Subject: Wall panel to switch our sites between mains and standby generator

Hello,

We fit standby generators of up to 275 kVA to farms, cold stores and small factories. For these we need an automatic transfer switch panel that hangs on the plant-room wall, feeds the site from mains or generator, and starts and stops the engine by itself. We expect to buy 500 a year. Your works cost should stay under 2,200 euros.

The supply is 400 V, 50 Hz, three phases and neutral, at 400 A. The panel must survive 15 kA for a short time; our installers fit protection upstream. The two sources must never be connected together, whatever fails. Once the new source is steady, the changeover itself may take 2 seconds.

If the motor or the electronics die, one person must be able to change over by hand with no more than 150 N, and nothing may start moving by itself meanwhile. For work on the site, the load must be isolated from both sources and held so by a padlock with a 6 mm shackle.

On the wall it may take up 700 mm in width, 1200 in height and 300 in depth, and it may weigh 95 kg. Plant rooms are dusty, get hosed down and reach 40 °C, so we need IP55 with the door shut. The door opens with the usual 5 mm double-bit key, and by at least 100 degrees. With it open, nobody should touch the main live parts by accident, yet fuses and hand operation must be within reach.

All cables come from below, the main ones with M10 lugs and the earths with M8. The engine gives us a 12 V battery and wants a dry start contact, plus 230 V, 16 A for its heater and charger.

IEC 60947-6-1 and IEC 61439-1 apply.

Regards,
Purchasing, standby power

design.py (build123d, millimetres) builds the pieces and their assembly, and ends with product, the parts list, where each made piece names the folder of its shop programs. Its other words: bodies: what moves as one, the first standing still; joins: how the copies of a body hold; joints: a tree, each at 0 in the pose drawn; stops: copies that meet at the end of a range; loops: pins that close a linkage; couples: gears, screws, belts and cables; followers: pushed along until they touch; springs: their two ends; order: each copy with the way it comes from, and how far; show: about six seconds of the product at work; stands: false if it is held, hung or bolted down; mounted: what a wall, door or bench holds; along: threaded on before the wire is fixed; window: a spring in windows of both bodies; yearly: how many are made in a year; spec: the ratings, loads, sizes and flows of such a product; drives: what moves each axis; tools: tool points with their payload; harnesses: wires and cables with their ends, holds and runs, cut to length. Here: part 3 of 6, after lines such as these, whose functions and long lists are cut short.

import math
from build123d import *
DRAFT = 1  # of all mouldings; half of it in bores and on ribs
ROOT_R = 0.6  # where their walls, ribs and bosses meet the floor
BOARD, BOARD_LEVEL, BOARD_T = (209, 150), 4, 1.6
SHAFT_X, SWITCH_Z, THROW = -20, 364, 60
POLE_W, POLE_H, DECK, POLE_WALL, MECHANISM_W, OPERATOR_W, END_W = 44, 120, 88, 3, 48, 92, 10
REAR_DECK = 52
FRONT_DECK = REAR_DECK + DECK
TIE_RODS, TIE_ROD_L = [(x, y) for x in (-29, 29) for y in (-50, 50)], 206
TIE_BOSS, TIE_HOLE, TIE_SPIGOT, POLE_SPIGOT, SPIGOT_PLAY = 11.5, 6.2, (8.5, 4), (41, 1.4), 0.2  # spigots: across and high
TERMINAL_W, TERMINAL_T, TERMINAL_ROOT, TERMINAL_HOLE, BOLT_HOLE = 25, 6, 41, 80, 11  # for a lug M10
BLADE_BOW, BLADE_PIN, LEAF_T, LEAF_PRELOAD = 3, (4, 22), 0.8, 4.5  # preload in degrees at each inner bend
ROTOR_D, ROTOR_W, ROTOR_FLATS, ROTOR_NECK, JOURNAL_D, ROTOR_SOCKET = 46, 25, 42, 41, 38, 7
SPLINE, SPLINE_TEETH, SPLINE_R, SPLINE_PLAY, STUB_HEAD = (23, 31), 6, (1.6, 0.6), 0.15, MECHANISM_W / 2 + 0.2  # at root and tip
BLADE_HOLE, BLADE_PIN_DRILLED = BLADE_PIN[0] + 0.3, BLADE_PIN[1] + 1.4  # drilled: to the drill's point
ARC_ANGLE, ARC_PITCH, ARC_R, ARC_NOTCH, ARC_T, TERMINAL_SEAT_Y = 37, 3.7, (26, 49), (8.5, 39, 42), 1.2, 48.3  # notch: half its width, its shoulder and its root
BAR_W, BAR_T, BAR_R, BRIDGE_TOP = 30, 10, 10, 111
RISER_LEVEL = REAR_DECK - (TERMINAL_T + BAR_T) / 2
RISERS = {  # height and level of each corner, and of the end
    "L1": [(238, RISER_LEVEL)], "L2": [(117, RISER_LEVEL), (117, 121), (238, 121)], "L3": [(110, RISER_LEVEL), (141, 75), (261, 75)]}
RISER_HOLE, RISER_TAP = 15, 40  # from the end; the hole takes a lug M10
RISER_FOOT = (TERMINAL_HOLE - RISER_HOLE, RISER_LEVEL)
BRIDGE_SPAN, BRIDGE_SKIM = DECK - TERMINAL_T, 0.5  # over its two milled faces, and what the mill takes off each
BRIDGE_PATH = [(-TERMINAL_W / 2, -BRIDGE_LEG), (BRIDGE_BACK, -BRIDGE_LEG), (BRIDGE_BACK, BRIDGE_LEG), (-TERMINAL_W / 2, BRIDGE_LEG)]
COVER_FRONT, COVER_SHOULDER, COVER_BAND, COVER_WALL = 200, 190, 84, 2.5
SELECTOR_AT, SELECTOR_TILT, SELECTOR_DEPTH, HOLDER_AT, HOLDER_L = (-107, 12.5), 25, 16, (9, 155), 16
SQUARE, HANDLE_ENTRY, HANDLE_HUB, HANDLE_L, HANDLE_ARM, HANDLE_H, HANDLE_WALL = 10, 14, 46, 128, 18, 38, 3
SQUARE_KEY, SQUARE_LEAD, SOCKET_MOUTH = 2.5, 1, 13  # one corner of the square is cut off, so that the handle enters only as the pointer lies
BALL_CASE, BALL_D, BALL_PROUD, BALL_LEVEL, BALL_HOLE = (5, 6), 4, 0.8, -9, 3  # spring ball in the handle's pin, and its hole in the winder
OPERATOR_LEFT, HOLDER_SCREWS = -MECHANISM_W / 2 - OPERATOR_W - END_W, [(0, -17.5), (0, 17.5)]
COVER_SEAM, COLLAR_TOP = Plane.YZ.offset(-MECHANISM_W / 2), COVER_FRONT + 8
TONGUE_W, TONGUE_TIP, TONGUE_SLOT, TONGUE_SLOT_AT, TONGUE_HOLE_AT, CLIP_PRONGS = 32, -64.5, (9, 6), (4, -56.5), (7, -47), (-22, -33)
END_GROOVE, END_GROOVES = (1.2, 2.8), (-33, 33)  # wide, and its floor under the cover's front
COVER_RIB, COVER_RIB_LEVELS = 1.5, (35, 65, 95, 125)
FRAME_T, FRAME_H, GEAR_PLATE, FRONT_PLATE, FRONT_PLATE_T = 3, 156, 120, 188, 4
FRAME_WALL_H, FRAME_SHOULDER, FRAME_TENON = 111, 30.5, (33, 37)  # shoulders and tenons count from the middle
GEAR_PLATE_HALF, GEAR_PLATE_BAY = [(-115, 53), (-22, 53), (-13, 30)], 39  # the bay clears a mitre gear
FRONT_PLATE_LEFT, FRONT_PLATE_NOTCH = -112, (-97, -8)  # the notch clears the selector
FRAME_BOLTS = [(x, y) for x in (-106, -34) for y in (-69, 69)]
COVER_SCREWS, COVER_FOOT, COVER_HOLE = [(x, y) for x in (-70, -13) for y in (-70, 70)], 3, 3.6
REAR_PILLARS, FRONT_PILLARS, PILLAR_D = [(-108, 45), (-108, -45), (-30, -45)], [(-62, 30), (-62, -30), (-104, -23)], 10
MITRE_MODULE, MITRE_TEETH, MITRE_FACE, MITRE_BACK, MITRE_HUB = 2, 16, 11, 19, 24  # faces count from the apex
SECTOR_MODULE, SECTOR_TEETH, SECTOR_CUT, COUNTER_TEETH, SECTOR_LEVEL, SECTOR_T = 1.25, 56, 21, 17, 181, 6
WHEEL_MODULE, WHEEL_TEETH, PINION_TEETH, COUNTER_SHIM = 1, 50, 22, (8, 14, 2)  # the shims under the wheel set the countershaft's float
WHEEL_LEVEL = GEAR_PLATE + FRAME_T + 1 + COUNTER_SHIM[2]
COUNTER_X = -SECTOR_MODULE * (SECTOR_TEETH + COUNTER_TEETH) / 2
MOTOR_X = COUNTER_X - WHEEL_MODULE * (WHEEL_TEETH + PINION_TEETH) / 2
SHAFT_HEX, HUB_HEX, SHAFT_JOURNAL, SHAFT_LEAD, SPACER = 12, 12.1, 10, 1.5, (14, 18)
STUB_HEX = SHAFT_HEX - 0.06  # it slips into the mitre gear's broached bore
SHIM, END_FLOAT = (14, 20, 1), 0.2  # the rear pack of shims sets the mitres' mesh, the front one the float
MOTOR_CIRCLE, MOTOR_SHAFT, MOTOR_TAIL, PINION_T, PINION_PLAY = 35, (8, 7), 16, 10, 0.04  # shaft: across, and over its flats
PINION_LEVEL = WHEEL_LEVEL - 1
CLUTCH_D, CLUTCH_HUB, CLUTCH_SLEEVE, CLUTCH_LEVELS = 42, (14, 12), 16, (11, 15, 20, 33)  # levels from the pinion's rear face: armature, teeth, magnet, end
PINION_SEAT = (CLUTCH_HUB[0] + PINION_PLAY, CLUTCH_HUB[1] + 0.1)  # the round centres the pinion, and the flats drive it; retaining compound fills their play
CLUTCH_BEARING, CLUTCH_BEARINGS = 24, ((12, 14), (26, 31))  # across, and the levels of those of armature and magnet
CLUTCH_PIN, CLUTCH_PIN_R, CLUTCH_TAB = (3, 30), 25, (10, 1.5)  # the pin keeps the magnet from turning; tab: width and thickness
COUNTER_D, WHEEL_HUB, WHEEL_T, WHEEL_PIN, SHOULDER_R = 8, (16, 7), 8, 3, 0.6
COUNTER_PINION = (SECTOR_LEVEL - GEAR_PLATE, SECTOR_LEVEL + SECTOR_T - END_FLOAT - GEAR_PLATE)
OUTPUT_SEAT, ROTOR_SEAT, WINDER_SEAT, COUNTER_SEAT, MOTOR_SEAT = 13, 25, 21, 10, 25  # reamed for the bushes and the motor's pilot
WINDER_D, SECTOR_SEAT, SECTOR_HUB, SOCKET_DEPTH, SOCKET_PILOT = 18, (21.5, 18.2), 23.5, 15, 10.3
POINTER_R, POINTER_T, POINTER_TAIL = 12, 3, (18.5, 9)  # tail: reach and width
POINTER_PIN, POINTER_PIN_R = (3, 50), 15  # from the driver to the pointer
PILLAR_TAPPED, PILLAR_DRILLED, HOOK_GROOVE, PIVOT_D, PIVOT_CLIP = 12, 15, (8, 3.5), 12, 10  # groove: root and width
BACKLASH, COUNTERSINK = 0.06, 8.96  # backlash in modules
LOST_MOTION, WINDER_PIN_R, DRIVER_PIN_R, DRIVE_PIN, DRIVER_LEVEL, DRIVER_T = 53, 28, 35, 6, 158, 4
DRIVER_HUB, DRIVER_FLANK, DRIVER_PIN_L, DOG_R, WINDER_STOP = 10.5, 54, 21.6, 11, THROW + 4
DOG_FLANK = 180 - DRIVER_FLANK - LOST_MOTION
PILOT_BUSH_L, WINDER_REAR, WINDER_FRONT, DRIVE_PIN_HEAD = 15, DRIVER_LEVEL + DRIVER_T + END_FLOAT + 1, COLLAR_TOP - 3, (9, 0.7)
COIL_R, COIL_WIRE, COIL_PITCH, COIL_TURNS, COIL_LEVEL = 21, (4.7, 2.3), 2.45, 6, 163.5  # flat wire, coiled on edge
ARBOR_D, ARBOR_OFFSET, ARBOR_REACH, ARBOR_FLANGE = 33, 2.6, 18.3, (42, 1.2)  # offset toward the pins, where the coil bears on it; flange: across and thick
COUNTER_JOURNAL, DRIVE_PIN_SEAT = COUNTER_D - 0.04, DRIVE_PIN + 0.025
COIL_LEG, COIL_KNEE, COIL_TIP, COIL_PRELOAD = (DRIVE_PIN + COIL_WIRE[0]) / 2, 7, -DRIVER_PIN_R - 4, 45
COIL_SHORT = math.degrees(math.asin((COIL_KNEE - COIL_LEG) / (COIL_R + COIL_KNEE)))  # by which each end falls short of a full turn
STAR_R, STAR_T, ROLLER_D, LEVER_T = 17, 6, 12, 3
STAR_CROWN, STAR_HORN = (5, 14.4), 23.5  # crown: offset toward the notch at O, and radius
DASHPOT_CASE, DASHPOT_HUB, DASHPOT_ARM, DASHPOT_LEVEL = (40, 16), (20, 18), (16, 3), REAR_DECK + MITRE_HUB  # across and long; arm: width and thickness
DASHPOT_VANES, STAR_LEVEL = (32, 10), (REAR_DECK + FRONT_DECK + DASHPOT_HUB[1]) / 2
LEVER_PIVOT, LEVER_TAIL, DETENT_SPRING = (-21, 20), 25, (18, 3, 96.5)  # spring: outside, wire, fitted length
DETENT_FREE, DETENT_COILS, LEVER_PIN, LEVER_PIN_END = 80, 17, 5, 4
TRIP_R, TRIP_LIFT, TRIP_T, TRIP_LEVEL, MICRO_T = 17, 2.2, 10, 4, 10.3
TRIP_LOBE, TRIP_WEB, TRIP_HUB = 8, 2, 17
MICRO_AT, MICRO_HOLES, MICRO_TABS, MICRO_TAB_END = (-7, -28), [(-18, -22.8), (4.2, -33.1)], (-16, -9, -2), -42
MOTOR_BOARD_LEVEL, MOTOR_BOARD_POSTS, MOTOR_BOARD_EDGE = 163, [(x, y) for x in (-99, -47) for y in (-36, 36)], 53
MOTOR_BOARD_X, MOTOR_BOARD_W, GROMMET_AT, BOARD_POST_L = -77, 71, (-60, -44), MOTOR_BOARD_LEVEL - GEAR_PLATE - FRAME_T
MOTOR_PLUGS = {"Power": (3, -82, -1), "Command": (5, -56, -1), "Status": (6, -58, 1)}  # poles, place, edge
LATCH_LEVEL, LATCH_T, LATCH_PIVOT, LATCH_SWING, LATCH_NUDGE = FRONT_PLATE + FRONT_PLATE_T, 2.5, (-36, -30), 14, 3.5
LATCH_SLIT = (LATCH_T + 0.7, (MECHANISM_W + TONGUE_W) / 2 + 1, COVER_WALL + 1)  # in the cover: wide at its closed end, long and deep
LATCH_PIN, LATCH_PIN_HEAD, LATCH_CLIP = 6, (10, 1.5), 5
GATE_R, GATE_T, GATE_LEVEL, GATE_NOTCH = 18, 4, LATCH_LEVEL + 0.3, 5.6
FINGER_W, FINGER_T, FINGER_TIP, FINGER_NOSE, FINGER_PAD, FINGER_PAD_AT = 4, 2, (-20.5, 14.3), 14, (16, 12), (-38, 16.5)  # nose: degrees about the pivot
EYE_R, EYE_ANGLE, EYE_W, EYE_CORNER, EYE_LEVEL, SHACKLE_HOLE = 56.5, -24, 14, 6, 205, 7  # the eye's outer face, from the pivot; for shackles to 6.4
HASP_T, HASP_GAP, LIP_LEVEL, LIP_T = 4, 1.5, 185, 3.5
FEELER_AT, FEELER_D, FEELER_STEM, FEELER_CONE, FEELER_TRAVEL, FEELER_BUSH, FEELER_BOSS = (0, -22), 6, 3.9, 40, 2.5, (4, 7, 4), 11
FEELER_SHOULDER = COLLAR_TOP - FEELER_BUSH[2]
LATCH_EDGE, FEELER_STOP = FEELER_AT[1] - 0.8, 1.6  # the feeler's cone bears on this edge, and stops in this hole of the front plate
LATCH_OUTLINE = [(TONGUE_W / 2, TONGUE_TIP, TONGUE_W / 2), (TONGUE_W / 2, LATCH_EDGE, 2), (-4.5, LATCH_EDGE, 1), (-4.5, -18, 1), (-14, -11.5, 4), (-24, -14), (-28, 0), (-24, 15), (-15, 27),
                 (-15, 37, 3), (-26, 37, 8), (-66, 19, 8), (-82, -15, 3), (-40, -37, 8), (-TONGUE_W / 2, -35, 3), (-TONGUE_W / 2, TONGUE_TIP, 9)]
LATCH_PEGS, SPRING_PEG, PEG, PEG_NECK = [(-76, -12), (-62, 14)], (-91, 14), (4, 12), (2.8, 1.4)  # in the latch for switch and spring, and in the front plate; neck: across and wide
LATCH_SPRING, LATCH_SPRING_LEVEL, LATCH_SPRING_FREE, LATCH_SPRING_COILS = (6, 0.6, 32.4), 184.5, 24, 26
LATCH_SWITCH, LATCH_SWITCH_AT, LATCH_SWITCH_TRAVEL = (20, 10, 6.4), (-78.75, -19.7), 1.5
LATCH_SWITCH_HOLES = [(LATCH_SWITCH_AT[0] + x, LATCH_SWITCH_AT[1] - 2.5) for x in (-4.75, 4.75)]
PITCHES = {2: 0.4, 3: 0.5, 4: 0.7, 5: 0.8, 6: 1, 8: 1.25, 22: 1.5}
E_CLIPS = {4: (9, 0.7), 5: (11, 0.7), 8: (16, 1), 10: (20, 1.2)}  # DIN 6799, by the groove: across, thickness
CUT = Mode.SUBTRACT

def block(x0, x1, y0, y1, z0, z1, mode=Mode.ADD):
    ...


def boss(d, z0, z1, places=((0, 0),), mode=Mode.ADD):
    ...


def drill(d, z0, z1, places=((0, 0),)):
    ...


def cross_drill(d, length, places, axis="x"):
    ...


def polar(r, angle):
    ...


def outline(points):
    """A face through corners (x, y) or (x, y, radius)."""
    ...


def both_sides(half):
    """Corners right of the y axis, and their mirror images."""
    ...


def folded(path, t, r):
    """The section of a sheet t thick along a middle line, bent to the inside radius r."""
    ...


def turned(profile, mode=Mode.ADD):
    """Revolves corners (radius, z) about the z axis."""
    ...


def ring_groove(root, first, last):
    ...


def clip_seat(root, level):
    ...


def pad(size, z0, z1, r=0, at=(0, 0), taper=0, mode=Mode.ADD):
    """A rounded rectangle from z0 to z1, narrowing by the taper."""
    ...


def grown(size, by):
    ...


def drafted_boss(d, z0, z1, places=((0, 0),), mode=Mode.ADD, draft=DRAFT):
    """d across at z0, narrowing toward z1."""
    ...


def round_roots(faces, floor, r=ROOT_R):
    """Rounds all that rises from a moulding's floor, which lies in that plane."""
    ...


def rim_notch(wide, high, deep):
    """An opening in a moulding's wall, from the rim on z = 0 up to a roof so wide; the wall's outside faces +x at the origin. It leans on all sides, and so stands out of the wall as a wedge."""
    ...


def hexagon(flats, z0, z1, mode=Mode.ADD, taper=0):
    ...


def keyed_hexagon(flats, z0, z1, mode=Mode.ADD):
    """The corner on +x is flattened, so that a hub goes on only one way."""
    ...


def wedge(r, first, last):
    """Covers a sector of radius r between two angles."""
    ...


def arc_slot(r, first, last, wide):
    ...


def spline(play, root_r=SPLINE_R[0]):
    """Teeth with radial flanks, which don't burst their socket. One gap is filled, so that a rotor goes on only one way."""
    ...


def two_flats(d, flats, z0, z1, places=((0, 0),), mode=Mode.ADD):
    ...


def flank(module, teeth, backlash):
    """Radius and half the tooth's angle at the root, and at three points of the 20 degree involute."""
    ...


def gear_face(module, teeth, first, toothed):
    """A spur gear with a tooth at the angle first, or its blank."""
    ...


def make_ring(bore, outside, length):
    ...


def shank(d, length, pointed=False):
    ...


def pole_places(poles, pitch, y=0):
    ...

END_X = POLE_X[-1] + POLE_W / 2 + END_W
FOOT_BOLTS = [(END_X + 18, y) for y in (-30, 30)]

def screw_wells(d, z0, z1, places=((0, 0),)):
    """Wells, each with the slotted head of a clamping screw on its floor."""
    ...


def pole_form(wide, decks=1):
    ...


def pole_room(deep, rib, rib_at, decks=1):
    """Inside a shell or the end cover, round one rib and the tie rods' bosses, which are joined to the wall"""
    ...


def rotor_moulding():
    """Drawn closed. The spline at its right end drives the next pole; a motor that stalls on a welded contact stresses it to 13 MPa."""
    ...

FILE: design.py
def make_rotor():
    """The live pin's hole is blind: a wall of 2.6 parts it from the earthed stub, or from the next pole, in the socket."""
    moulding, r, mouth = rotor_moulding(), BLADE_PIN[0] / 2, BLADE_PIN[1] / 2
    with BuildPart() as rotor:
        add(moulding)
        turned([(0, mouth), (r, mouth), (r, mouth - BLADE_PIN_DRILLED + 0.6 * r), (0, mouth - BLADE_PIN_DRILLED)], CUT)
    return rotor.part


def make_arc_plate():
    """A splitter. The blades pass through its notch, and its legs flank the whole gap and draw the arc to the root"""
    w, (notch, shoulder, root) = POLE_W / 2 - POLE_WALL - 1.1, ARC_NOTCH
    with BuildPart() as plate:
        extrude(outline(both_sides([(1, root, 2), (notch, shoulder, 1), (notch, ARC_R[0], 1), (w, ARC_R[0], 0.6), (w, ARC_R[1], 0.6)])), ARC_T / 2, both=True)
    return plate.part


def make_end_cover():
    """Closes both decks on the right, about the front rotor's axis."""
    rods = [(x + shift, y) for shift in (0, DECK) for x, y in TIE_RODS]
    with BuildPart() as cover:
        pole_form(END_W, 2)
        add(pole_room(END_W - POLE_WALL, (POLE_WALL, POLE_H), (DECK / 2, 0), 2), mode=CUT)  # the rib parts the decks
        drafted_boss(TIE_HOLE, 0, END_W, rods, CUT, DRAFT / 2)
    return cover.part


def make_switch_foot():
    """Under the nuts of the two rearmost tie rods"""
    h, level = FRAME_T / 2, REAR_DECK - TIE_RODS[-1][0]
    with BuildPart() as foot:
        extrude(Plane.XZ * folded([(h, level + 10), (h, h), (30, h)], FRAME_T, FRAME_T), POLE_H / 2 - 1, both=True)
        cross_drill(5.5, 2 * FRAME_T, [(h, y, level) for _, y in TIE_RODS[-2:]])
        drill(6.6, 0, FRAME_T, [(x - END_X, y) for x, y in FOOT_BOLTS])
    return foot.part


def make_bridge():
    """Joins the upper terminals of both decks. Its legs are milled after bending, so that they lie flat between them."""
    with BuildPart() as bridge:
        extrude(Plane.YZ * folded(BRIDGE_PATH, BAR_T, BAR_R), BAR_W / 2, both=True)
        pad((BAR_W, DECK), -BRIDGE_SPAN / 2, BRIDGE_SPAN / 2, mode=Mode.INTERSECT)
        drill(BOLT_HOLE, -DECK / 2, DECK / 2)
    return bridge.part


def make_neutral_link():
    """Lies between the two neutral terminals"""
    return make_ring(BOLT_HOLE, TERMINAL_W, BRIDGE_SPAN)


def riser_holes(phase):
    """On the front face: for the switch's terminal, and for the load cable."""
    top, level = RISERS[phase][-1]
    return [(0, TERMINAL_HOLE, RISER_LEVEL + BAR_T / 2), (0, top - RISER_HOLE, level + BAR_T / 2)]


def make_riser(phase):
    with BuildPart() as riser:
        extrude(Plane.YZ * folded([RISER_FOOT, *RISERS[phase]], BAR_T, BAR_R), BAR_W / 2, both=True)
        drill(BOLT_HOLE, 0, FRONT_DECK, [hole[:2] for hole in riser_holes(phase)])
        drill(5, 0, FRONT_DECK, [(0, RISERS[phase][-1][0] - RISER_TAP)])  # tapped
    return riser.part


def make_riser_l1():
    return make_riser("L1")


def make_riser_l2():
    return make_riser("L2")


def make_riser_l3():
    return make_riser("L3")


# ---------------------------------------------------------------- mechanism and motor operator: z along the handle's axis

FRAME_ROD_HOLE, FRAME_RODS = 5.3, [(MECHANISM_W / 2, y, level - x) for level in (FRONT_DECK, REAR_DECK) for x, y in TIE_RODS]


def make_switch_frame():
    """The base, and the wall that carries both decks"""
    h, wall = FRAME_T / 2, MECHANISM_W / 2 - FRAME_T / 2
    left, top, (inner, outer) = -MECHANISM_W / 2 - OPERATOR_W, FRONT_PLATE + FRONT_PLATE_T, FRAME_TENON
    with BuildPart() as frame:
        extrude(Plane.XZ * folded([(left, h), (wall, h), (wall, top)], FRAME_T, FRAME_T), FRAME_WALL_H / 2, both=True)
        pad((10 - left, FRAME_H), 0, FRAME_T, 4, ((10 + left) / 2, 0))
        for s in (-1, 1):  # tenons and shoulders for the front plate
            block(0, MECHANISM_W, s * outer, s * FRAME_H / 2, FRONT_PLATE - 3, top, CUT)
        block(0, MECHANISM_W, -inner, inner, FRONT_PLATE, top, CUT)
        block(0, MECHANISM_W, -FRAME_SHOULDER, FRAME_SHOULDER, DRIVER_LEVEL + DRIVER_T, top, CUT)
        cross_drill(ROTOR_SEAT, 2 * FRAME_T, [(wall, 0, level) for level in (REAR_DECK, FRONT_DECK)])
        cross_drill(FRAME_ROD_HOLE, 3 * FRAME_T, FRAME_RODS)
        drill(OUTPUT_SEAT, 0, FRAME_T)
        drill(MOTOR_TAIL + 4, 0, FRAME_T, [(MOTOR_X, 0)])
        drill(6.6, 0, FRAME_T, FRAME_BOLTS)
        drill(5.5, 0, FRAME_T, REAR_PILLARS + [LEVER_PIVOT])
        drill(3, 0, FRAME_T, COVER_SCREWS + MICRO_HOLES)  # tapped
    return frame.part


MOTOR_SCREWS = [(MOTOR_X + x, y) for x, y in (polar(MOTOR_CIRCLE / 2, 45 + 90 * k) for k in range(4))]


def make_gear_plate():
    with BuildPart() as plate:
        extrude(outline([(x, -y, 4) for x, y in GEAR_PLATE_HALF] + [(x, y, 4) for x, y in reversed(GEAR_PLATE_HALF)]), FRAME_T)
        drill(GEAR_PLATE_BAY, 0, FRAME_T)
        drill(MOTOR_SEAT, 0, FRAME_T, [(MOTOR_X, 0)])
        drill(CLUTCH_PIN[0], 0, FRAME_T, [(MOTOR_X - CLUTCH_PIN_R, 0)])
        drill(12, 0, FRAME_T, [GROMMET_AT])
        drill(COUNTER_SEAT, 0, FRAME_T, [(COUNTER_X, 0)])
        drill(5.5, 0, FRAME_T, REAR_PILLARS + [LEVER_PIVOT])
        drill(4.5, 0, FRAME_T, FRONT_PILLARS + MOTOR_SCREWS)
        drill(3, 0, FRAME_T, MOTOR_BOARD_POSTS)  # tapped
    return plate.part


def latch_path(at, swing, wide):
    """The room that a point takes as it swings clockwise about the latch's pivot."""
    arm = Vector(at) - LATCH_PIVOT
    angle = math.degrees(math.atan2(arm.Y, arm.X))
    return Pos(LATCH_PIVOT) * arc_slot(arm.length, angle, angle - swing, wide)

def make_front_plate():
    """The ends of the outer curved slot stop the winder's pin, just past I and II; those of the two short ones stop the latch."""
    left, right, wall, (x, y) = FRONT_PLATE_LEFT, MECHANISM_W / 2, MECHANISM_W / 2 - FRAME_T, FRONT_PLATE_NOTCH
    tongue, edge = FRAME_TENON[0] - 0.1, FRAME_TENON[1]
    with BuildPart() as plate:
        extrude(outline([(left, -edge, 4), (wall, -edge), (wall, -tongue), (right, -tongue), (right, tongue), (wall, tongue), (wall, edge), (x, edge, 4), (x, y, 4), (left, y, 4)]), FRONT_PLATE_T)
        drill(WINDER_SEAT, 0, FRONT_PLATE_T)
        drill(COUNTER_SEAT, 0, FRONT_PLATE_T, [(COUNTER_X, 0)])
        with BuildSketch():
            for r, wide in ((WINDER_PIN_R, DRIVE_PIN + 0.6), (POINTER_PIN_R + 0.2, POINTER_PIN[0] + 1)):
                add(arc_slot(r, 180 - WINDER_STOP, 180 + WINDER_STOP, wide))
            for peg in LATCH_PEGS:
                add(latch_path(peg, LATCH_SWING, PEG[0] + 0.4))
        extrude(amount=FRONT_PLATE_T, mode=CUT)
        drill(LATCH_PIN, 0, FRONT_PLATE_T, [LATCH_PIVOT])
        drill(PEG[0], 0, FRONT_PLATE_T, [SPRING_PEG])
        drill(FEELER_STOP, 0, FRONT_PLATE_T, [FEELER_AT])
        drill(2, 0, FRONT_PLATE_T, LATCH_SWITCH_HOLES)  # tapped
        with Locations([(px, py, FRONT_PLATE_T) for px, py in FRONT_PILLARS]):
            CounterSinkHole(2.25, COUNTERSINK / 2, counter_sink_angle=90)
    return plate.part


def pillar(length, thread, across=PILLAR_D):
    boss(across, 0, length)
    for d, depth in ((thread, PILLAR_TAPPED), (thread - PITCHES[thread], PILLAR_DRILLED)):
        drill(d, 0, depth)
        drill(d, length - depth, length)


LEVER_LEVELS = [STAR_LEVEL - STAR_T / 2 - 1 - LEVER_T, STAR_LEVEL + STAR_T / 2 + 1]
CLIP_LEVELS = [LEVER_LEVELS[0] - E_CLIPS[PIVOT_CLIP][1] - 0.1, LEVER_LEVELS[1] + LEVER_T + 0.1]
CLIP_SEATS = [clip_seat(PIVOT_CLIP, level - FRAME_T) for level in CLIP_LEVELS]
HORN_WAY = (PIVOT_CLIP, *(STAR_LEVEL - FRAME_T + s * (STAR_T / 2 + 0.8) for s in (-1, 1)))
HOOK_SEAT = (HOOK_GROOVE[0], *(STAR_LEVEL - FRAME_T + s * HOOK_GROOVE[1] / 2 for s in (-1, 1)))
LATCH_PIN_GROOVE = clip_seat(LATCH_CLIP, -E_CLIPS[LATCH_CLIP][1] - 0.05)


def make_rear_pillar():
    """The detent spring hooks into the groove of one."""
    with BuildPart() as post:
        pillar(GEAR_PLATE - FRAME_T, 5)
        ring_groove(*HOOK_SEAT)
    return post.part


def make_front_pillar():
    with BuildPart() as post:
        pillar(FRONT_PLATE - GEAR_PLATE - FRAME_T, 4)
    return post.part


def make_pivot_pillar():
    """Through the detent lever it takes the blow that ends each stroke. A horn of the star passes through its wide groove."""
    with BuildPart() as post:
        pillar(GEAR_PLATE - FRAME_T, 5, PIVOT_D)
        for seat in (*CLIP_SEATS, HORN_WAY):
            ring_groove(*seat)
    return post.part


def make_output_shaft(keyed=True):
    """Hexagon bar, with a journal behind and a pilot that runs in the winder's bush. A cone leads the hexagon into the hubs."""
    r, top, end = SHAFT_JOURNAL / 2 - 0.025, DRIVER_LEVEL + DRIVER_T, WINDER_REAR + PILOT_BUSH_L - END_FLOAT
    with BuildPart() as shaft:
        (keyed_hexagon if keyed else hexagon)(SHAFT_HEX, TRIP_LEVEL, top)
        turned([(r + 0.7, TRIP_LEVEL), (r + 0.7 + SHAFT_LEAD, TRIP_LEVEL), (r + 0.7 + SHAFT_LEAD, TRIP_LEVEL + SHAFT_LEAD)], CUT)
        turned([(0, 0.5), (r - 0.5, 0.5), (r, 1), (r, end - 0.5), (r - 0.5, end), (0, end)])
    return shaft.part


STUB_END = MECHANISM_W / 2 + ROTOR_SOCKET - 0.1


def stub_blank():
    with BuildPart() as blank:
        boss(SHAFT_HEX + 2, MITRE_FACE, STUB_HEAD)
        boss(SPLINE[1], STUB_HEAD, STUB_END)
    return blank.part


def stub_spline(root_r=SPLINE_R[0]):
    return Rot(0, 0, THROW) * spline(-0.8 * SPLINE_PLAY, root_r)


def make_rotor_stub():
    """From a mitre gear to the first rotor of its deck."""
    with BuildPart() as stub:
        keyed_hexagon(STUB_HEX, MITRE_FACE, STUB_HEAD)
        extrude(Pos(0, 0, STUB_HEAD) * stub_spline(), STUB_END - STUB_HEAD)
    return stub.part


def make_long_spacer():
    return make_ring(*SPACER, DRIVER_LEVEL - SHIM[2] - FRONT_DECK + MITRE_FACE)


def make_short_spacer():
    return make_ring(*SPACER, (DECK - STAR_T - DASHPOT_HUB[1]) / 2 - MITRE_HUB)


def make_mitre_gear():
    """The cones' apex is the origin, and the hub points along +z."""
    r, c = MITRE_MODULE * MITRE_TEETH / 2, math.sqrt(0.5)
    tip, root = (r + MITRE_MODULE * c, r - MITRE_MODULE * c), (r - 1.5 * MITRE_MODULE * c, r + 1.5 * MITRE_MODULE * c)
    teeth = MITRE_TEETH / c  # of the spur gear that lies on the back cone
    rows = flank(MITRE_MODULE, teeth, 0.15)
    side = [polar(radius, 180 / teeth - angle) for radius, angle in rows]
    back_cone = Plane((0, 0, 2 * r), x_dir=(c, 0, -c), z_dir=(c, 0, c))
    with BuildSketch() as gap:
        with BuildLine():
            for s in (-1, 1):
                ThreePointArc(*[(x, s * y) for x, y in side[1:]])
            Polyline(side[1], side[0], (side[0][0], -side[0][1]), (side[1][0], -side[1][1]))
            Polyline(side[3], (side[3][0] + 2, side[3][1]), (side[3][0] + 2, -side[3][1]), (side[3][0], -side[3][1]))
        make_face()
    cutter = loft([scale(back_cone * gap.face(), f, about=(0, 0, 0)) for f in (0.55, 1.08)], ruled=True)
    with BuildPart() as gear:
        turned([(0, MITRE_FACE), (10.3, MITRE_FACE), (0.68 * tip[0], 0.68 * tip[1]), tip, root, (root[0], MITRE_BACK), (10.98, MITRE_BACK), (10.98, MITRE_HUB), (0, MITRE_HUB)])
        with PolarLocations(0, MITRE_TEETH, 90 / MITRE_TEETH):
            add(cutter, mode=CUT)
        keyed_hexagon(SHAFT_HEX + 0.05, 0, MITRE_HUB, CUT)
    return gear.part


def make_star(stock=0):
    """A deep notch for O in the crown, which falls toward the shallow notches for I and II. The horns beyond these end the travel: they meet the roller square to its way, and can't lift it."""
    (offset, crown), seat, notch = STAR_CROWN, LEVER_PIVOT[0] - 0.1, ROLLER_D / 2 + 0.1
    with BuildPart() as star:
        with BuildSketch() as face:
            Circle(STAR_R)
            with Locations((-offset, 0)):
                Circle(crown)
            for s in (-1, 1):
                add(Rot(0, 0, s * THROW) * outline([(0, 0), (seat, 0), (seat, -s * notch), (-STAR_HORN, -s * notch), (-STAR_HORN, -s * (notch + 4)), (0, -s * (STAR_R - 0.5))]))
            Circle(STAR_HORN, mode=Mode.INTERSECT)
            fillet(face.vertices().filter_by(lambda v: 0 < v.X < STAR_R - 1), 6)
            with Locations([polar(seat, k * THROW) for k in (-1, 0, 1)]):
                Circle(notch, mode=CUT)
            fillet(face.vertices().filter_by(lambda v: v.X < -STAR_R / 2 or Vector(v).length > STAR_HORN - 0.1), 0.8)
        extrude(amount=STAR_T / 2 + stock, both=True)
        keyed_hexagon(HUB_HEX, -STAR_T, STAR_T, CUT)
        drill(1.6, -STAR_T, STAR_T, [polar(HUB_HEX / math.sqrt(3) - 0.6, 60 * k) for k in range(1, 6)])  # round corners bear the quench
    return star.part


DASHPOT_LINE = Vector(REAR_PILLARS[2])


def make_dashpot():
    """Round the output shaft; its arm points along x, to a pillar. It brakes alike at every angle: the blades reach I and II at 1.3 m/s, and stop within 4 degrees of O."""
    (d, long), (hub, hub_l), (wide, t), eye = DASHPOT_CASE, DASHPOT_HUB, DASHPOT_ARM, DASHPOT_LINE.length
    top = (hub_l + long) / 2
    with BuildPart() as case:
        boss(d, top - long, top)
        with BuildSketch(Plane.XY.offset(top)):
            SlotCenterPoint((eye / 2, 0), (eye, 0), wide)
            SlotCenterPoint((eye, 0), (eye + 0.5, 0), PILLAR_D + 0.1, mode=CUT)
        extrude(amount=-t)
        drill(hub + 0.1, 0, hub_l)
        with Locations((0, 0, hub_l / 2)):
            Cylinder(DASHPOT_VANES[0] / 2 + 0.1, DASHPOT_VANES[1] + 0.1, mode=CUT)
    return case.part


def make_dashpot_hub():
    d, long = DASHPOT_HUB
    with BuildPart() as hub:
        boss(d, 0, long)
        with Locations((0, 0, long / 2)):
            Cylinder(DASHPOT_VANES[0] / 2, DASHPOT_VANES[1])
        hexagon(HUB_HEX, 0, long, CUT)
    return hub.part


LEVER_PINS = [(0, -LEVER_PIVOT[1]), (0, LEVER_TAIL)]


def make_detent_lever():
    with BuildPart() as lever:
        extrude(outline(both_sides([(6.5, LEVER_PINS[0][1] - 7, 5), (9.5, 1, 10), (5.5, 13, 10), (5.5, LEVER_TAIL + 6, 5)])), LEVER_T)
        drill(PIVOT_D + 0.1, 0, LEVER_T)
        drill(LEVER_PIN_END, 0, LEVER_T, LEVER_PINS)
    return lever.part


def make_lever_pin():
    """Its shoulders space the two levers."""
    r, seat, shoulder = LEVER_PIN / 2, LEVER_PIN_END / 2 + 0.015, LEVER_LEVELS[1] - STAR_LEVEL
    half = [(r, shoulder), (seat, shoulder), (seat, shoulder + LEVER_T - 0.3), (seat - 0.3, shoulder + LEVER_T), (0, shoulder + LEVER_T)]
    with BuildPart() as pin:
        turned([(x, -z) for x, z in reversed(half)] + half)
    return pin.part


def make_roller(stock=0):
    return make_ring(LEVER_PIN + 0.1 - stock, ROLLER_D + stock, STAR_T + 1.8)


def tension_spring(outside, wire, length):
    """Along z at its fitted length; both hooks are open toward -x."""
    eye = outside - wire
    coils = 0.8 * eye
    with Locations((0, 0, eye / 2), (0, 0, length - eye / 2)):
        Torus(eye / 2, wire / 2, rotation=(90, 0, 0))
    block(-outside, 0, -wire, wire, eye / 4, length - eye / 4, CUT)
    turned([(outside / 2 - wire, coils), (outside / 2, coils), (outside / 2, length - coils), (outside / 2 - wire, length - coils)])
    boss(2 * outside, 0, length, mode=Mode.INTERSECT)  # the hooks end at the middle of their wire


def make_detent_spring():
    """Hooked round a rear pillar and the lever's tail pin; it pulls with 240 N."""
    with BuildPart() as spring:
        tension_spring(*DETENT_SPRING)
    return spring.part


def make_trip_cam():
    """Its lobe points down; it trips one microswitch 15 degrees before the notch, and presses it 0.8 further. Both faces are cored out to a web."""
    middle, lobe = TRIP_T / 2, (0, TRIP_LOBE - TRIP_R - TRIP_LIFT)
    with BuildPart() as core:
        drafted_boss(2 * (TRIP_R - TRIP_WEB), TRIP_T, middle + TRIP_WEB / 2)
        drafted_boss(2 * (TRIP_LOBE - TRIP_WEB), TRIP_T, middle + TRIP_WEB / 2, [lobe])
        drafted_boss(TRIP_HUB, middle + TRIP_WEB / 2, TRIP_T, mode=CUT)
        fillet(core.edges().group_by(Axis.Z)[0], TRIP_WEB / 2)
    with BuildPart() as cam:
        drafted_boss(2 * TRIP_R, middle, TRIP_T, draft=DRAFT / 2)
        drafted_boss(2 * TRIP_LOBE, middle, TRIP_T, [lobe], draft=DRAFT / 2)
        add(core.part, mode=CUT)
        mirror(about=Plane.XY.offset(middle))
        hexagon(HUB_HEX, 0, TRIP_T, CUT)
    return cam.part


def make_microswitch():
    with BuildPart() as switch:
        pad((28, 16), 0, MICRO_T, 2, MICRO_AT)
        drill(3.1, 0, MICRO_T, MICRO_HOLES)
        block(-1.55, 1.55, -28, -20, 3.05, 7.25, CUT)
        for x in MICRO_TABS:
            block(x - 0.25, x + 0.25, MICRO_TAB_END, MICRO_TAB_END + 6, 2.75, 7.55)
    return switch.part


def make_plunger():
    with BuildPart() as plunger:
        extrude(Pos(0, 0, 3.1) * outline(both_sides([(1.5, 0, 1.4), (1.5, -8)])), 4.1)
    return plunger.part


def make_driver():
    """On the output shaft. Once the spring is wound, the winder's dog strikes one of its two flanks. It carries the pointer's pin."""
    corner, end = polar(ARBOR_REACH + 1, 180 - DRIVER_FLANK), -DRIVER_PIN_R - DRIVE_PIN
    with BuildPart() as driver:
        with BuildSketch():
            add(outline([(0, 0), (*corner, 2), (end, DRIVE_PIN, DRIVE_PIN), (end, -DRIVE_PIN, DRIVE_PIN), (corner[0], -corner[1], 2)]))
            Circle(DRIVER_HUB)
        extrude(amount=DRIVER_T)
        drill(DRIVE_PIN, 0, DRIVER_T, [(-DRIVER_PIN_R, 0)])
        drill(POINTER_PIN[0], 0, DRIVER_T, [(-POINTER_PIN_R, 0)])
        keyed_hexagon(HUB_HEX, 0, DRIVER_T, CUT)
    return driver.part


def drive_pin(length, seat, stock):
    """Pressed in up to its head, which stands on z = 0. The drive spring's legs bear on the shank."""
    r, tight, (head, high) = DRIVE_PIN / 2 - 0.02, DRIVE_PIN_SEAT / 2 + stock, DRIVE_PIN_HEAD
    turned([(0, -length), (r - 0.4, -length), (r, 0.4 - length), (r, -seat), (tight, 0.5 - seat), (tight, 0), (head / 2, 0), (head / 2, high), (0, high)])


def make_driver_pin(stock=0):
    with BuildPart() as pin:
        drive_pin(DRIVER_PIN_L, DRIVER_T, stock)
    return pin.part


def make_winder_pin(stock=0):
    """In the sector. The front plate keeps its head in, and its nose runs through that plate's slot into the latch."""
    r, high, nose = DRIVE_PIN / 2, DRIVE_PIN_HEAD[1], LATCH_LEVEL + LATCH_T - 0.5 - SECTOR_LEVEL - SECTOR_T
    with BuildPart() as pin:
        drive_pin(SECTOR_LEVEL + SECTOR_T - DRIVER_LEVEL - DRIVER_T - 0.5, SECTOR_T, stock)
        turned([(0, 0), (r + 1, 0), (r + 1, high), (r, high, SHOULDER_R), (r, nose), (0, nose)])
    return pin.part


def make_drive_spring():
    """A torsion spring whose crossed legs grip both pins, so that either way of the winder tightens it: from 4 N m to 8.7, or 1100 MPa, at the end of the lost motion.
    Its bore then closes from 37.3 to 36.3, a tenth more than its arbor."""
    (wide, t), high = COIL_WIRE, COIL_PITCH * (COIL_TURNS - COIL_SHORT / 180)
    knee = polar(COIL_R + COIL_KNEE, 180 + COIL_SHORT)
    with BuildSketch() as leg:
        with Locations(knee):
            Circle(COIL_KNEE + wide / 2)
            Circle(COIL_KNEE - wide / 2, mode=CUT)
            add(wedge(COIL_R, COIL_SHORT, 90), mode=Mode.INTERSECT)
        with Locations(((COIL_TIP + knee[0]) / 2, COIL_LEG)):
            Rectangle(knee[0] - COIL_TIP, wide)
    with BuildPart() as spring:
        with BuildSketch(Plane.XZ.rotated((0, 0, 180 + COIL_SHORT))):
            with Locations((COIL_R, 0)):
                Rectangle(wide, t)
        sweep(path=Edge.make_helix(COIL_PITCH, high, COIL_R).rotate(Axis.Z, 180 + COIL_SHORT), is_frenet=True)
        for end in (Location(), Pos(0, 0, high) * Rot(180, 0, 0)):
            extrude(end * leg.sketch, t / 2, both=True)
    return spring.part


def winder_blank():
    """Ring of the dog, arbor of the drive spring with its flange, seat of the sector, and journal. The sector's seat begins at z = 0."""
    dog, rear, front = (level - SECTOR_LEVEL for level in (DRIVER_LEVEL, WINDER_REAR, WINDER_FRONT))
    r, (flange, t), journal, mouth = ARBOR_REACH, ARBOR_FLANGE, WINDER_D / 2 - 0.025, SOCKET_MOUTH / 2
    with BuildPart() as winder:
        turned([(0, rear), (DOG_R, rear), (DOG_R, dog), (r, dog), (r, -t), (flange / 2, -t), (flange / 2, 0), (journal, 0), (journal, front), (mouth, front), (0, front - mouth)])
        boss(SECTOR_SEAT[0], 0, SECTOR_T)
        drill(SOCKET_PILOT, rear, front)
        drill(OUTPUT_SEAT, rear, rear + PILOT_BUSH_L + 0.5)
    return winder.part


def keyed_square(play=0):
    """The handle's square, less the corner that lies ahead of the grip."""
    w = (SQUARE + play) / 2
    return outline([(-w, -w), (w, -w), (w, w - SQUARE_KEY), (w - SQUARE_KEY, w), (-w, w)])


WINDER_SLOT, WINDER_BALL = (POINTER_PIN_R - 1.1, 6), COLLAR_TOP + BALL_LEVEL - SECTOR_LEVEL  # the slot in the arbor frees the pointer's pin: radius and width


def make_winder():
    """Flats drive the sector; the square socket takes the handle. The dog passes a hand's full torque on, even to contacts that stick.
    The flange keeps the spring 1.2 behind the countershaft's pinion."""
    blank, front, rear = winder_blank(), WINDER_FRONT - SECTOR_LEVEL, WINDER_REAR - SECTOR_LEVEL
    with BuildPart() as winder:
        add(blank)
        for s in (-1, 1):
            block(s * SECTOR_SEAT[1] / 2, s * 20, -20, 20, 0, front, CUT)
        extrude(Pos(0, 0, front) * Rot(0, 0, 180) * keyed_square(0.1), -SOCKET_DEPTH, mode=CUT)
        cross_drill(BALL_HOLE, WINDER_D / 2, [(0, -WINDER_D / 3, WINDER_BALL)], "y")
        with BuildSketch(Plane.XY.offset(-ARBOR_FLANGE[1])):
            Circle(ARBOR_FLANGE[0])
            with Locations((-ARBOR_OFFSET, 0)):
                Circle(ARBOR_D / 2, mode=CUT)
        extrude(amount=DRIVER_LEVEL - SECTOR_LEVEL, mode=CUT)
        extrude(Pos(0, 0, rear) * wedge(ARBOR_REACH, DOG_FLANK, 360 - DOG_FLANK), DRIVER_LEVEL - WINDER_REAR, mode=CUT)
        extrude(arc_slot(WINDER_SLOT[0], 179 - LOST_MOTION, 181 + LOST_MOTION, WINDER_SLOT[1]), -rear, dir=(0, 0, -1), mode=CUT)
    return winder.part


def make_pointer():
    """Runs free on the winder. Its pin ties it to the output shaft."""
    reach, wide = POINTER_TAIL
    with BuildPart() as pointer:
        with BuildSketch():
            Circle(POINTER_R)
            with Locations((-reach / 2, 0)):
                SlotOverall(reach, wide)
        extrude(amount=POINTER_T)
        drill(WINDER_D + 0.3, 0, POINTER_T)
        drill(POINTER_PIN[0], 0, POINTER_T, [(-POINTER_PIN_R, 0)])
    return pointer.part


def make_latch():
    """Its window frees the winder pin's nose while it is in, or nudged by the feeler; at I and II the window's ends stop it on the nose."""
    way = arc_slot(WINDER_PIN_R, 180 - WINDER_STOP, 180 + WINDER_STOP, DRIVE_PIN + 1)
    with BuildPart() as latch:
        with BuildSketch():
            add(outline(LATCH_OUTLINE))
            for swing in (0, LATCH_NUDGE):
                add(way.rotate(Axis(LATCH_PIVOT, (0, 0, 1)), swing), mode=CUT)
            add(latch_path((-WINDER_PIN_R, 0), -LATCH_SWING, DRIVE_PIN + 0.6), mode=CUT)
            Circle(GATE_R + 0.8, mode=CUT)
        extrude(amount=LATCH_T)
        pad(TONGUE_SLOT, 0, LATCH_T, 1, TONGUE_SLOT_AT, mode=CUT)
        drill(3, 0, LATCH_T, [TONGUE_HOLE_AT])
        drill(LATCH_PIN, 0, LATCH_T, [LATCH_PIVOT])
        drill(PEG[0], 0, LATCH_T, LATCH_PEGS)
    return latch.part


def make_latch_finger():
    """Welded on the latch, it reaches over the way of the winder pin's nose."""
    with BuildPart() as finger:
        pad(FINGER_PAD, 0, FINGER_T, 2, FINGER_PAD_AT)
        extrude(latch_path(FINGER_TIP, -FINGER_NOSE, FINGER_W), FINGER_T, dir=(0, 0, 1))
    return finger.part


def make_gate():
    """Runs free on the winder, and the pointer's pin ties it to the output shaft. Unless that stands at O, its rim stops the latch's finger."""
    with BuildPart() as gate:
        with BuildSketch():
            Circle(GATE_R)
            add(latch_path(FINGER_TIP, LATCH_SWING, GATE_NOTCH), mode=CUT)
        extrude(amount=GATE_T)
        drill(WINDER_D + 0.3, 0, GATE_T)
        drill(POINTER_PIN[0], 0, GATE_T, [(-POINTER_PIN_R, 0)])
    return gate.part


def about_latch(r, angle, level):
    """A place whose x points away from the latch's pivot."""
    return Pos(*LATCH_PIVOT, level) * Rot(0, 0, angle) * Pos(r, 0)


HASP = about_latch(EYE_R + HASP_GAP + HASP_T / 2, EYE_ANGLE - LATCH_SWING, EYE_LEVEL)
LIP_PLANE = Plane(Pos(0, 0, LIP_LEVEL) * Rot(0, -DRAFT, 0))


def make_latch_eye():
    """Welded upright on the tongue. The shackle's hole is the origin."""
    with BuildPart() as eye:
        extrude(outline(both_sides([(EYE_W / 2, LATCH_LEVEL + LATCH_T - EYE_LEVEL), (EYE_W / 2, EYE_W / 2, EYE_CORNER)])), -LATCH_T)
        drill(SHACKLE_HOLE, -LATCH_T, 0)
    return eye.part


def make_latch_pin():
    """The front plate's rear face lies on z = 0."""
    r, (head, high), neck, end = LATCH_PIN / 2 - 0.03, LATCH_PIN_HEAD, FRONT_PLATE_T + LATCH_T + 0.2, LATCH_PIN_GROOVE[1] - 1.5
    with BuildPart() as pin:
        turned([(0, end), (r - 0.4, end), (r, end + 0.4), (r, neck), (head / 2, neck), (head / 2, neck + high), (0, neck + high)])
        ring_groove(*LATCH_PIN_GROOVE)
    return pin.part


def make_latch_spring():
    """Draws the latch in against its switch."""
    with BuildPart() as spring:
        tension_spring(*LATCH_SPRING)
    return spring.part


def make_feeler():
    """Stands proud of the collar until the handle's hub presses it; its cone then wedges the latch aside. It goes in from the front; its shoulder, on z = 0, lies under a pressed bush."""
    r, stem, tip, top = FEELER_D / 2, FEELER_STEM / 2, LATCH_LEVEL + LATCH_T - 0.3 - FEELER_SHOULDER, COLLAR_TOP + FEELER_TRAVEL - FEELER_SHOULDER
    with BuildPart() as feeler:
        turned([(0, tip), (0.5, tip), (r, tip + (r - 0.5) / math.tan(math.radians(FEELER_CONE))), (r, 0), (stem, 0), (stem, top, 1), (0, top)])
    return feeler.part


def make_feeler_bush():
    bore, outside, length = FEELER_BUSH
    return make_ring(bore, outside + 0.08, length)


LATCH_BUTTON = (LATCH_PEGS[0][0], LATCH_PEGS[0][1] - PEG[0] / 2)


def make_latch_switch():
    (wide, high, t), (x, y) = LATCH_SWITCH, LATCH_SWITCH_AT
    with BuildPart() as switch:
        pad((wide, high), -t, 0, 0.5, LATCH_SWITCH_AT)
        drill(2.3, -t, 0, LATCH_SWITCH_HOLES)
        pad((2.1, high), -t + 1.55, -1.55, at=LATCH_BUTTON, mode=CUT)
        for tab, _ in pole_places(3, 8):
            pad((0.5, 7), -t + 2, -2, at=(x + tab, y - high / 2))
    return switch.part


def make_latch_plunger():
    with BuildPart() as plunger:
        extrude(Pos(*LATCH_BUTTON, -1.6) * outline(both_sides([(1, 0, 0.9), (1, -5)])), 3.2 - LATCH_SWITCH[2])
    return plunger.part


def make_sector(toothed=True):
    with BuildPart() as sector:
        with BuildSketch():
            add(gear_face(SECTOR_MODULE, SECTOR_TEETH, 180, toothed))
            half = SECTOR_CUT * 180 / SECTOR_TEETH
            add(outline([(0, 0), polar(60, 180 - half), (-60, 0), polar(60, 180 + half)]), mode=Mode.INTERSECT)
            Circle(SECTOR_HUB)
            add(arc_slot(POINTER_PIN_R + 1.3, 180 - LOST_MOTION, 180 + LOST_MOTION, SECTOR_T), mode=CUT)  # for the pointer's pin
        extrude(amount=SECTOR_T)
        two_flats(*grown(SECTOR_SEAT, 0.05), 0, SECTOR_T, mode=CUT)
        drill(DRIVE_PIN, 0, SECTOR_T, [(-WINDER_PIN_R, 0)])
    return sector.part


COUNTER_PIN = WHEEL_LEVEL + WHEEL_T + WHEEL_HUB[1] / 2 - GEAR_PLATE


def make_countershaft(toothed=True, stock=0):
    """From the gear plate's rear face; the pinion is cut on it."""
    (first, last), r, end = COUNTER_PINION, COUNTER_JOURNAL / 2 + stock, LATCH_LEVEL - 0.5 - GEAR_PLATE
    with BuildPart() as shaft:
        turned([(0, 0), (r - 0.5, 0), (r, 0.5), (r, first, SHOULDER_R), (2 * r, first), (2 * r, last), (r, last, SHOULDER_R), (r, end - 0.5), (r - 0.5, end), (0, end)])
        extrude(Pos(0, 0, first) * gear_face(SECTOR_MODULE, COUNTER_TEETH, 180 / COUNTER_TEETH, toothed), last - first)
        cross_drill(WHEEL_PIN, COUNTER_D, [(0, 0, COUNTER_PIN)], "y")
    return shaft.part


def make_wheel(toothed=True):
    """The end of its hub lies on z = 0."""
    hub, long = WHEEL_HUB
    with BuildPart() as wheel:
        turned([(0, 0), (hub / 2, 0), (hub / 2, long, SHOULDER_R), (hub, long), (hub, long + WHEEL_T), (0, long + WHEEL_T)])
        extrude(Pos(0, 0, long) * gear_face(WHEEL_MODULE, WHEEL_TEETH, 180, toothed), WHEEL_T)
        drill(COUNTER_D, 0, long + WHEEL_T)
        cross_drill(WHEEL_PIN, hub + 1, [(0, 0, long / 2)], "y")
    return wheel.part


def make_motor_pinion(toothed=True):
    """On the hub of the clutch's armature."""
    with BuildPart() as pinion:
        extrude(gear_face(WHEEL_MODULE, PINION_TEETH, 180 / PINION_TEETH, toothed), PINION_T)
        two_flats(*PINION_SEAT, 0, PINION_T, mode=CUT)
    return pinion.part


def make_clutch_armature():
    """Runs free on the rotor."""
    first, last = CLUTCH_LEVELS[:2]
    with BuildPart() as armature:
        two_flats(*CLUTCH_HUB, 0, PINION_T)
        boss(CLUTCH_SLEEVE, PINION_T, first)
        boss(CLUTCH_D, first, last)
        drill(MOTOR_SHAFT[0] + PINION_PLAY, 0, last)
        drill(CLUTCH_SLEEVE + 0.1, CLUTCH_BEARINGS[0][0], last)
        drill(CLUTCH_BEARING, *CLUTCH_BEARINGS[0])
    return armature.part


def make_clutch_rotor():
    first, last, end = CLUTCH_LEVELS[1:]
    with BuildPart() as rotor:
        boss(CLUTCH_D, first, last - 0.5)
        boss(CLUTCH_SLEEVE, CLUTCH_BEARINGS[0][0], end)
        for levels in CLUTCH_BEARINGS:
            boss(CLUTCH_BEARING, *levels)
        drill(MOTOR_SHAFT[0] + PINION_PLAY, 0, first)
        two_flats(*grown(MOTOR_SHAFT, PINION_PLAY / 2), first, end, mode=CUT)
    return rotor.part


def make_clutch_magnet():
    """Its coil lies across the motor's leads. Without current the hand turns only the spur gears, even if the motor has seized."""
    (first, last), (wide, t), (low, high) = CLUTCH_LEVELS[2:], CLUTCH_TAB, CLUTCH_BEARINGS[1]
    with BuildPart() as magnet:
        boss(CLUTCH_D, first, last)
        block(-CLUTCH_PIN_R - 3, 0, -wide / 2, wide / 2, first, first + t)
        pad((wide, CLUTCH_PIN[0] + 0.3), first, first + t, at=(-CLUTCH_PIN_R - 3, 0), mode=CUT)
        drill(CLUTCH_SLEEVE + 0.1, first, last)
        drill(CLUTCH_BEARING + 0.1, low - 0.05, high + 0.05)
    return magnet.part


def make_gear_motor():
    """Its flange is on z = 0."""
    with BuildPart() as motor:
        turned([(0, -118), (MOTOR_TAIL / 2, -118), (MOTOR_TAIL / 2, -115), (20.5, -115, 2), (20.5, -49), (21, -49), (21, 0), (12.48, 0), (12.48, 2), (0, 2)])
        drill(8.1, -12, 2)
        drill(4, -9, 0, [(x - MOTOR_X, y) for x, y in MOTOR_SCREWS])
    return motor.part


def make_motor_shaft():
    shoulder, end = (PINION_LEVEL - GEAR_PLATE + level for level in CLUTCH_LEVELS[1::2])
    with BuildPart() as shaft:
        boss(MOTOR_SHAFT[0], -12, shoulder)
        two_flats(*MOTOR_SHAFT, shoulder, end)
    return shaft.part


def make_motor_board():
    """Switches and reverses the motor at 12 V."""
    with BuildPart() as board:
        pad((MOTOR_BOARD_W, 2 * MOTOR_BOARD_EDGE), 0, BOARD_T, 2, (MOTOR_BOARD_X, 0))
        drill(3.2, 0, BOARD_T, MOTOR_BOARD_POSTS)
        drill(PILLAR_D + 2, 0, BOARD_T, FRONT_PILLARS[:2])
        pad((60, 30), 0, BOARD_T, 14, (COUNTER_X + 15, 0), mode=CUT)
        pad((24, 12), 0, BOARD_T, 5, (FRONT_PILLARS[2][0] - 6, FRONT_PILLARS[2][1]), mode=CUT)
    return board.part


def make_board_post():
    with BuildPart() as post:
        hexagon(5.5, 0, BOARD_POST_L)
        shank(3, 6)
        drill(3, BOARD_POST_L - 8, BOARD_POST_L)
    return post.part


def make_edge_header(poles):
    """Its mouth is on y = 0 and faces +y."""
    with BuildPart() as header:
        block(-poles * 2.54 - 1, poles * 2.54 + 1, -12, 0, 0, 8.6)
        block(-poles * 2.54, poles * 2.54, -8, 0, 1, 7.6, CUT)
    return header.part

def make_edge_plug(poles):
    with BuildPart() as plug:
        block(-poles * 2.54 - 0.02, poles * 2.54 + 0.02, -8, 0, 1, 7.6)
        block(-poles * 2.54, poles * 2.54, 0, 14, 0, 14)
        screw_wells(3.5, 9, 14, pole_places(poles, 5.08, 10.5))
        for x, _ in pole_places(poles, 5.08):
            block(x - 1.6, x + 1.6, 8, 14, 2.5, 6.5, CUT)
    return plug.part


def cover_form(length, inset=0, end_r=0):
    """A cover as a solid; with the wall as the inset, the room inside. Both covers narrow from the seam between them."""
    top, band, shoulder, r = POLE_H / 2 - inset, COVER_BAND / 2 - inset, COVER_SHOULDER - inset, 1.5
    with BuildPart() as form:
        for along in (0, length):
            fall = abs(along) * math.tan(math.radians(DRAFT))
            corners = [(top, -10), (top, shoulder, r), (band, shoulder, ROOT_R), (band, COVER_FRONT - inset, r)]
            with BuildSketch(COVER_SEAM.offset(along)):
                add(outline(both_sides([(p[0] - fall, p[1] - fall, *p[2:]) for p in corners])))
        loft(ruled=True)
        if end_r:
            round_roots(form.faces(), COVER_SEAM.offset(length), end_r)
    return form.part


def operator_room():
    return cover_form(COVER_WALL - OPERATOR_W - END_W, COVER_WALL, ROOT_R)


def cover_seat():
    block(-200, 200, -POLE_H, POLE_H, -20, FRAME_T, CUT)
    drill(COVER_HOLE, FRAME_T, FRAME_T + 2 * COVER_FOOT, COVER_SCREWS)


def make_operator_cover():
    """Slides on from the left."""
    left, foot = OPERATOR_LEFT, FRAME_T + COVER_FOOT + 0.1
    sleeve, end, room = cover_form(-OPERATOR_W), cover_form(-OPERATOR_W - END_W, 0.5, 1), operator_room()
    with BuildPart() as cover:
        add([sleeve, end])
        for x, y in COVER_SCREWS[:2]:
            s = math.copysign(1, y)
            extrude(Plane.XZ.offset(11 * s - y) * Pos(x, 0) * outline(both_sides([(8, 0), (8, foot)])), -18 * s, taper=DRAFT / 2)
        add(room, mode=CUT)
        rib = outline(both_sides([(POLE_H / 2 - COVER_WALL - 1, s * COVER_RIB / 2) for s in (-1, 1)]))
        for level in COVER_RIB_LEVELS:
            extrude(Plane.YZ.offset(left + COVER_WALL) * Pos(0, level) * rib, 5, taper=DRAFT)
        cover_seat()
        pad((9.2, 26.2), FRONT_PLATE, COVER_FRONT, at=SELECTOR_AT, mode=CUT)
        for poles, x, s in MOTOR_PLUGS.values():
            pad((poles * 5.08 + 1, 10), MOTOR_BOARD_LEVEL + 1, MOTOR_BOARD_LEVEL + 16.2, at=(x, s * POLE_H / 2), mode=CUT)
        for y in END_GROOVES:
            extrude(Plane.YZ.offset(left) * Pos(y, COVER_FRONT) * outline(both_sides([(END_GROOVE[0] / 2, -END_GROOVE[1]), (END_GROOVE[0] / 2, 0)])), END_W, taper=DRAFT, mode=CUT)
        for y in CLIP_PRONGS:
            extrude(Plane.YZ.offset(left) * Pos(y, COVER_SHOULDER) * outline(both_sides([(3.5, -5), (3.5, -2)])), -7, taper=DRAFT)
        cross_drill(3.8, 10, [(left, HOLDER_AT[0] + y, HOLDER_AT[1]) for _, y in HOLDER_SCREWS])
    return cover.part


def latch_slit():
    """In the lower wall of the cover's band, open toward the seam."""
    return Plane((-MECHANISM_W / 2, -COVER_BAND / 2, LATCH_LEVEL + LATCH_T / 2), (0, -1, 0), (1, 0, 0)) * rim_notch(*LATCH_SLIT)
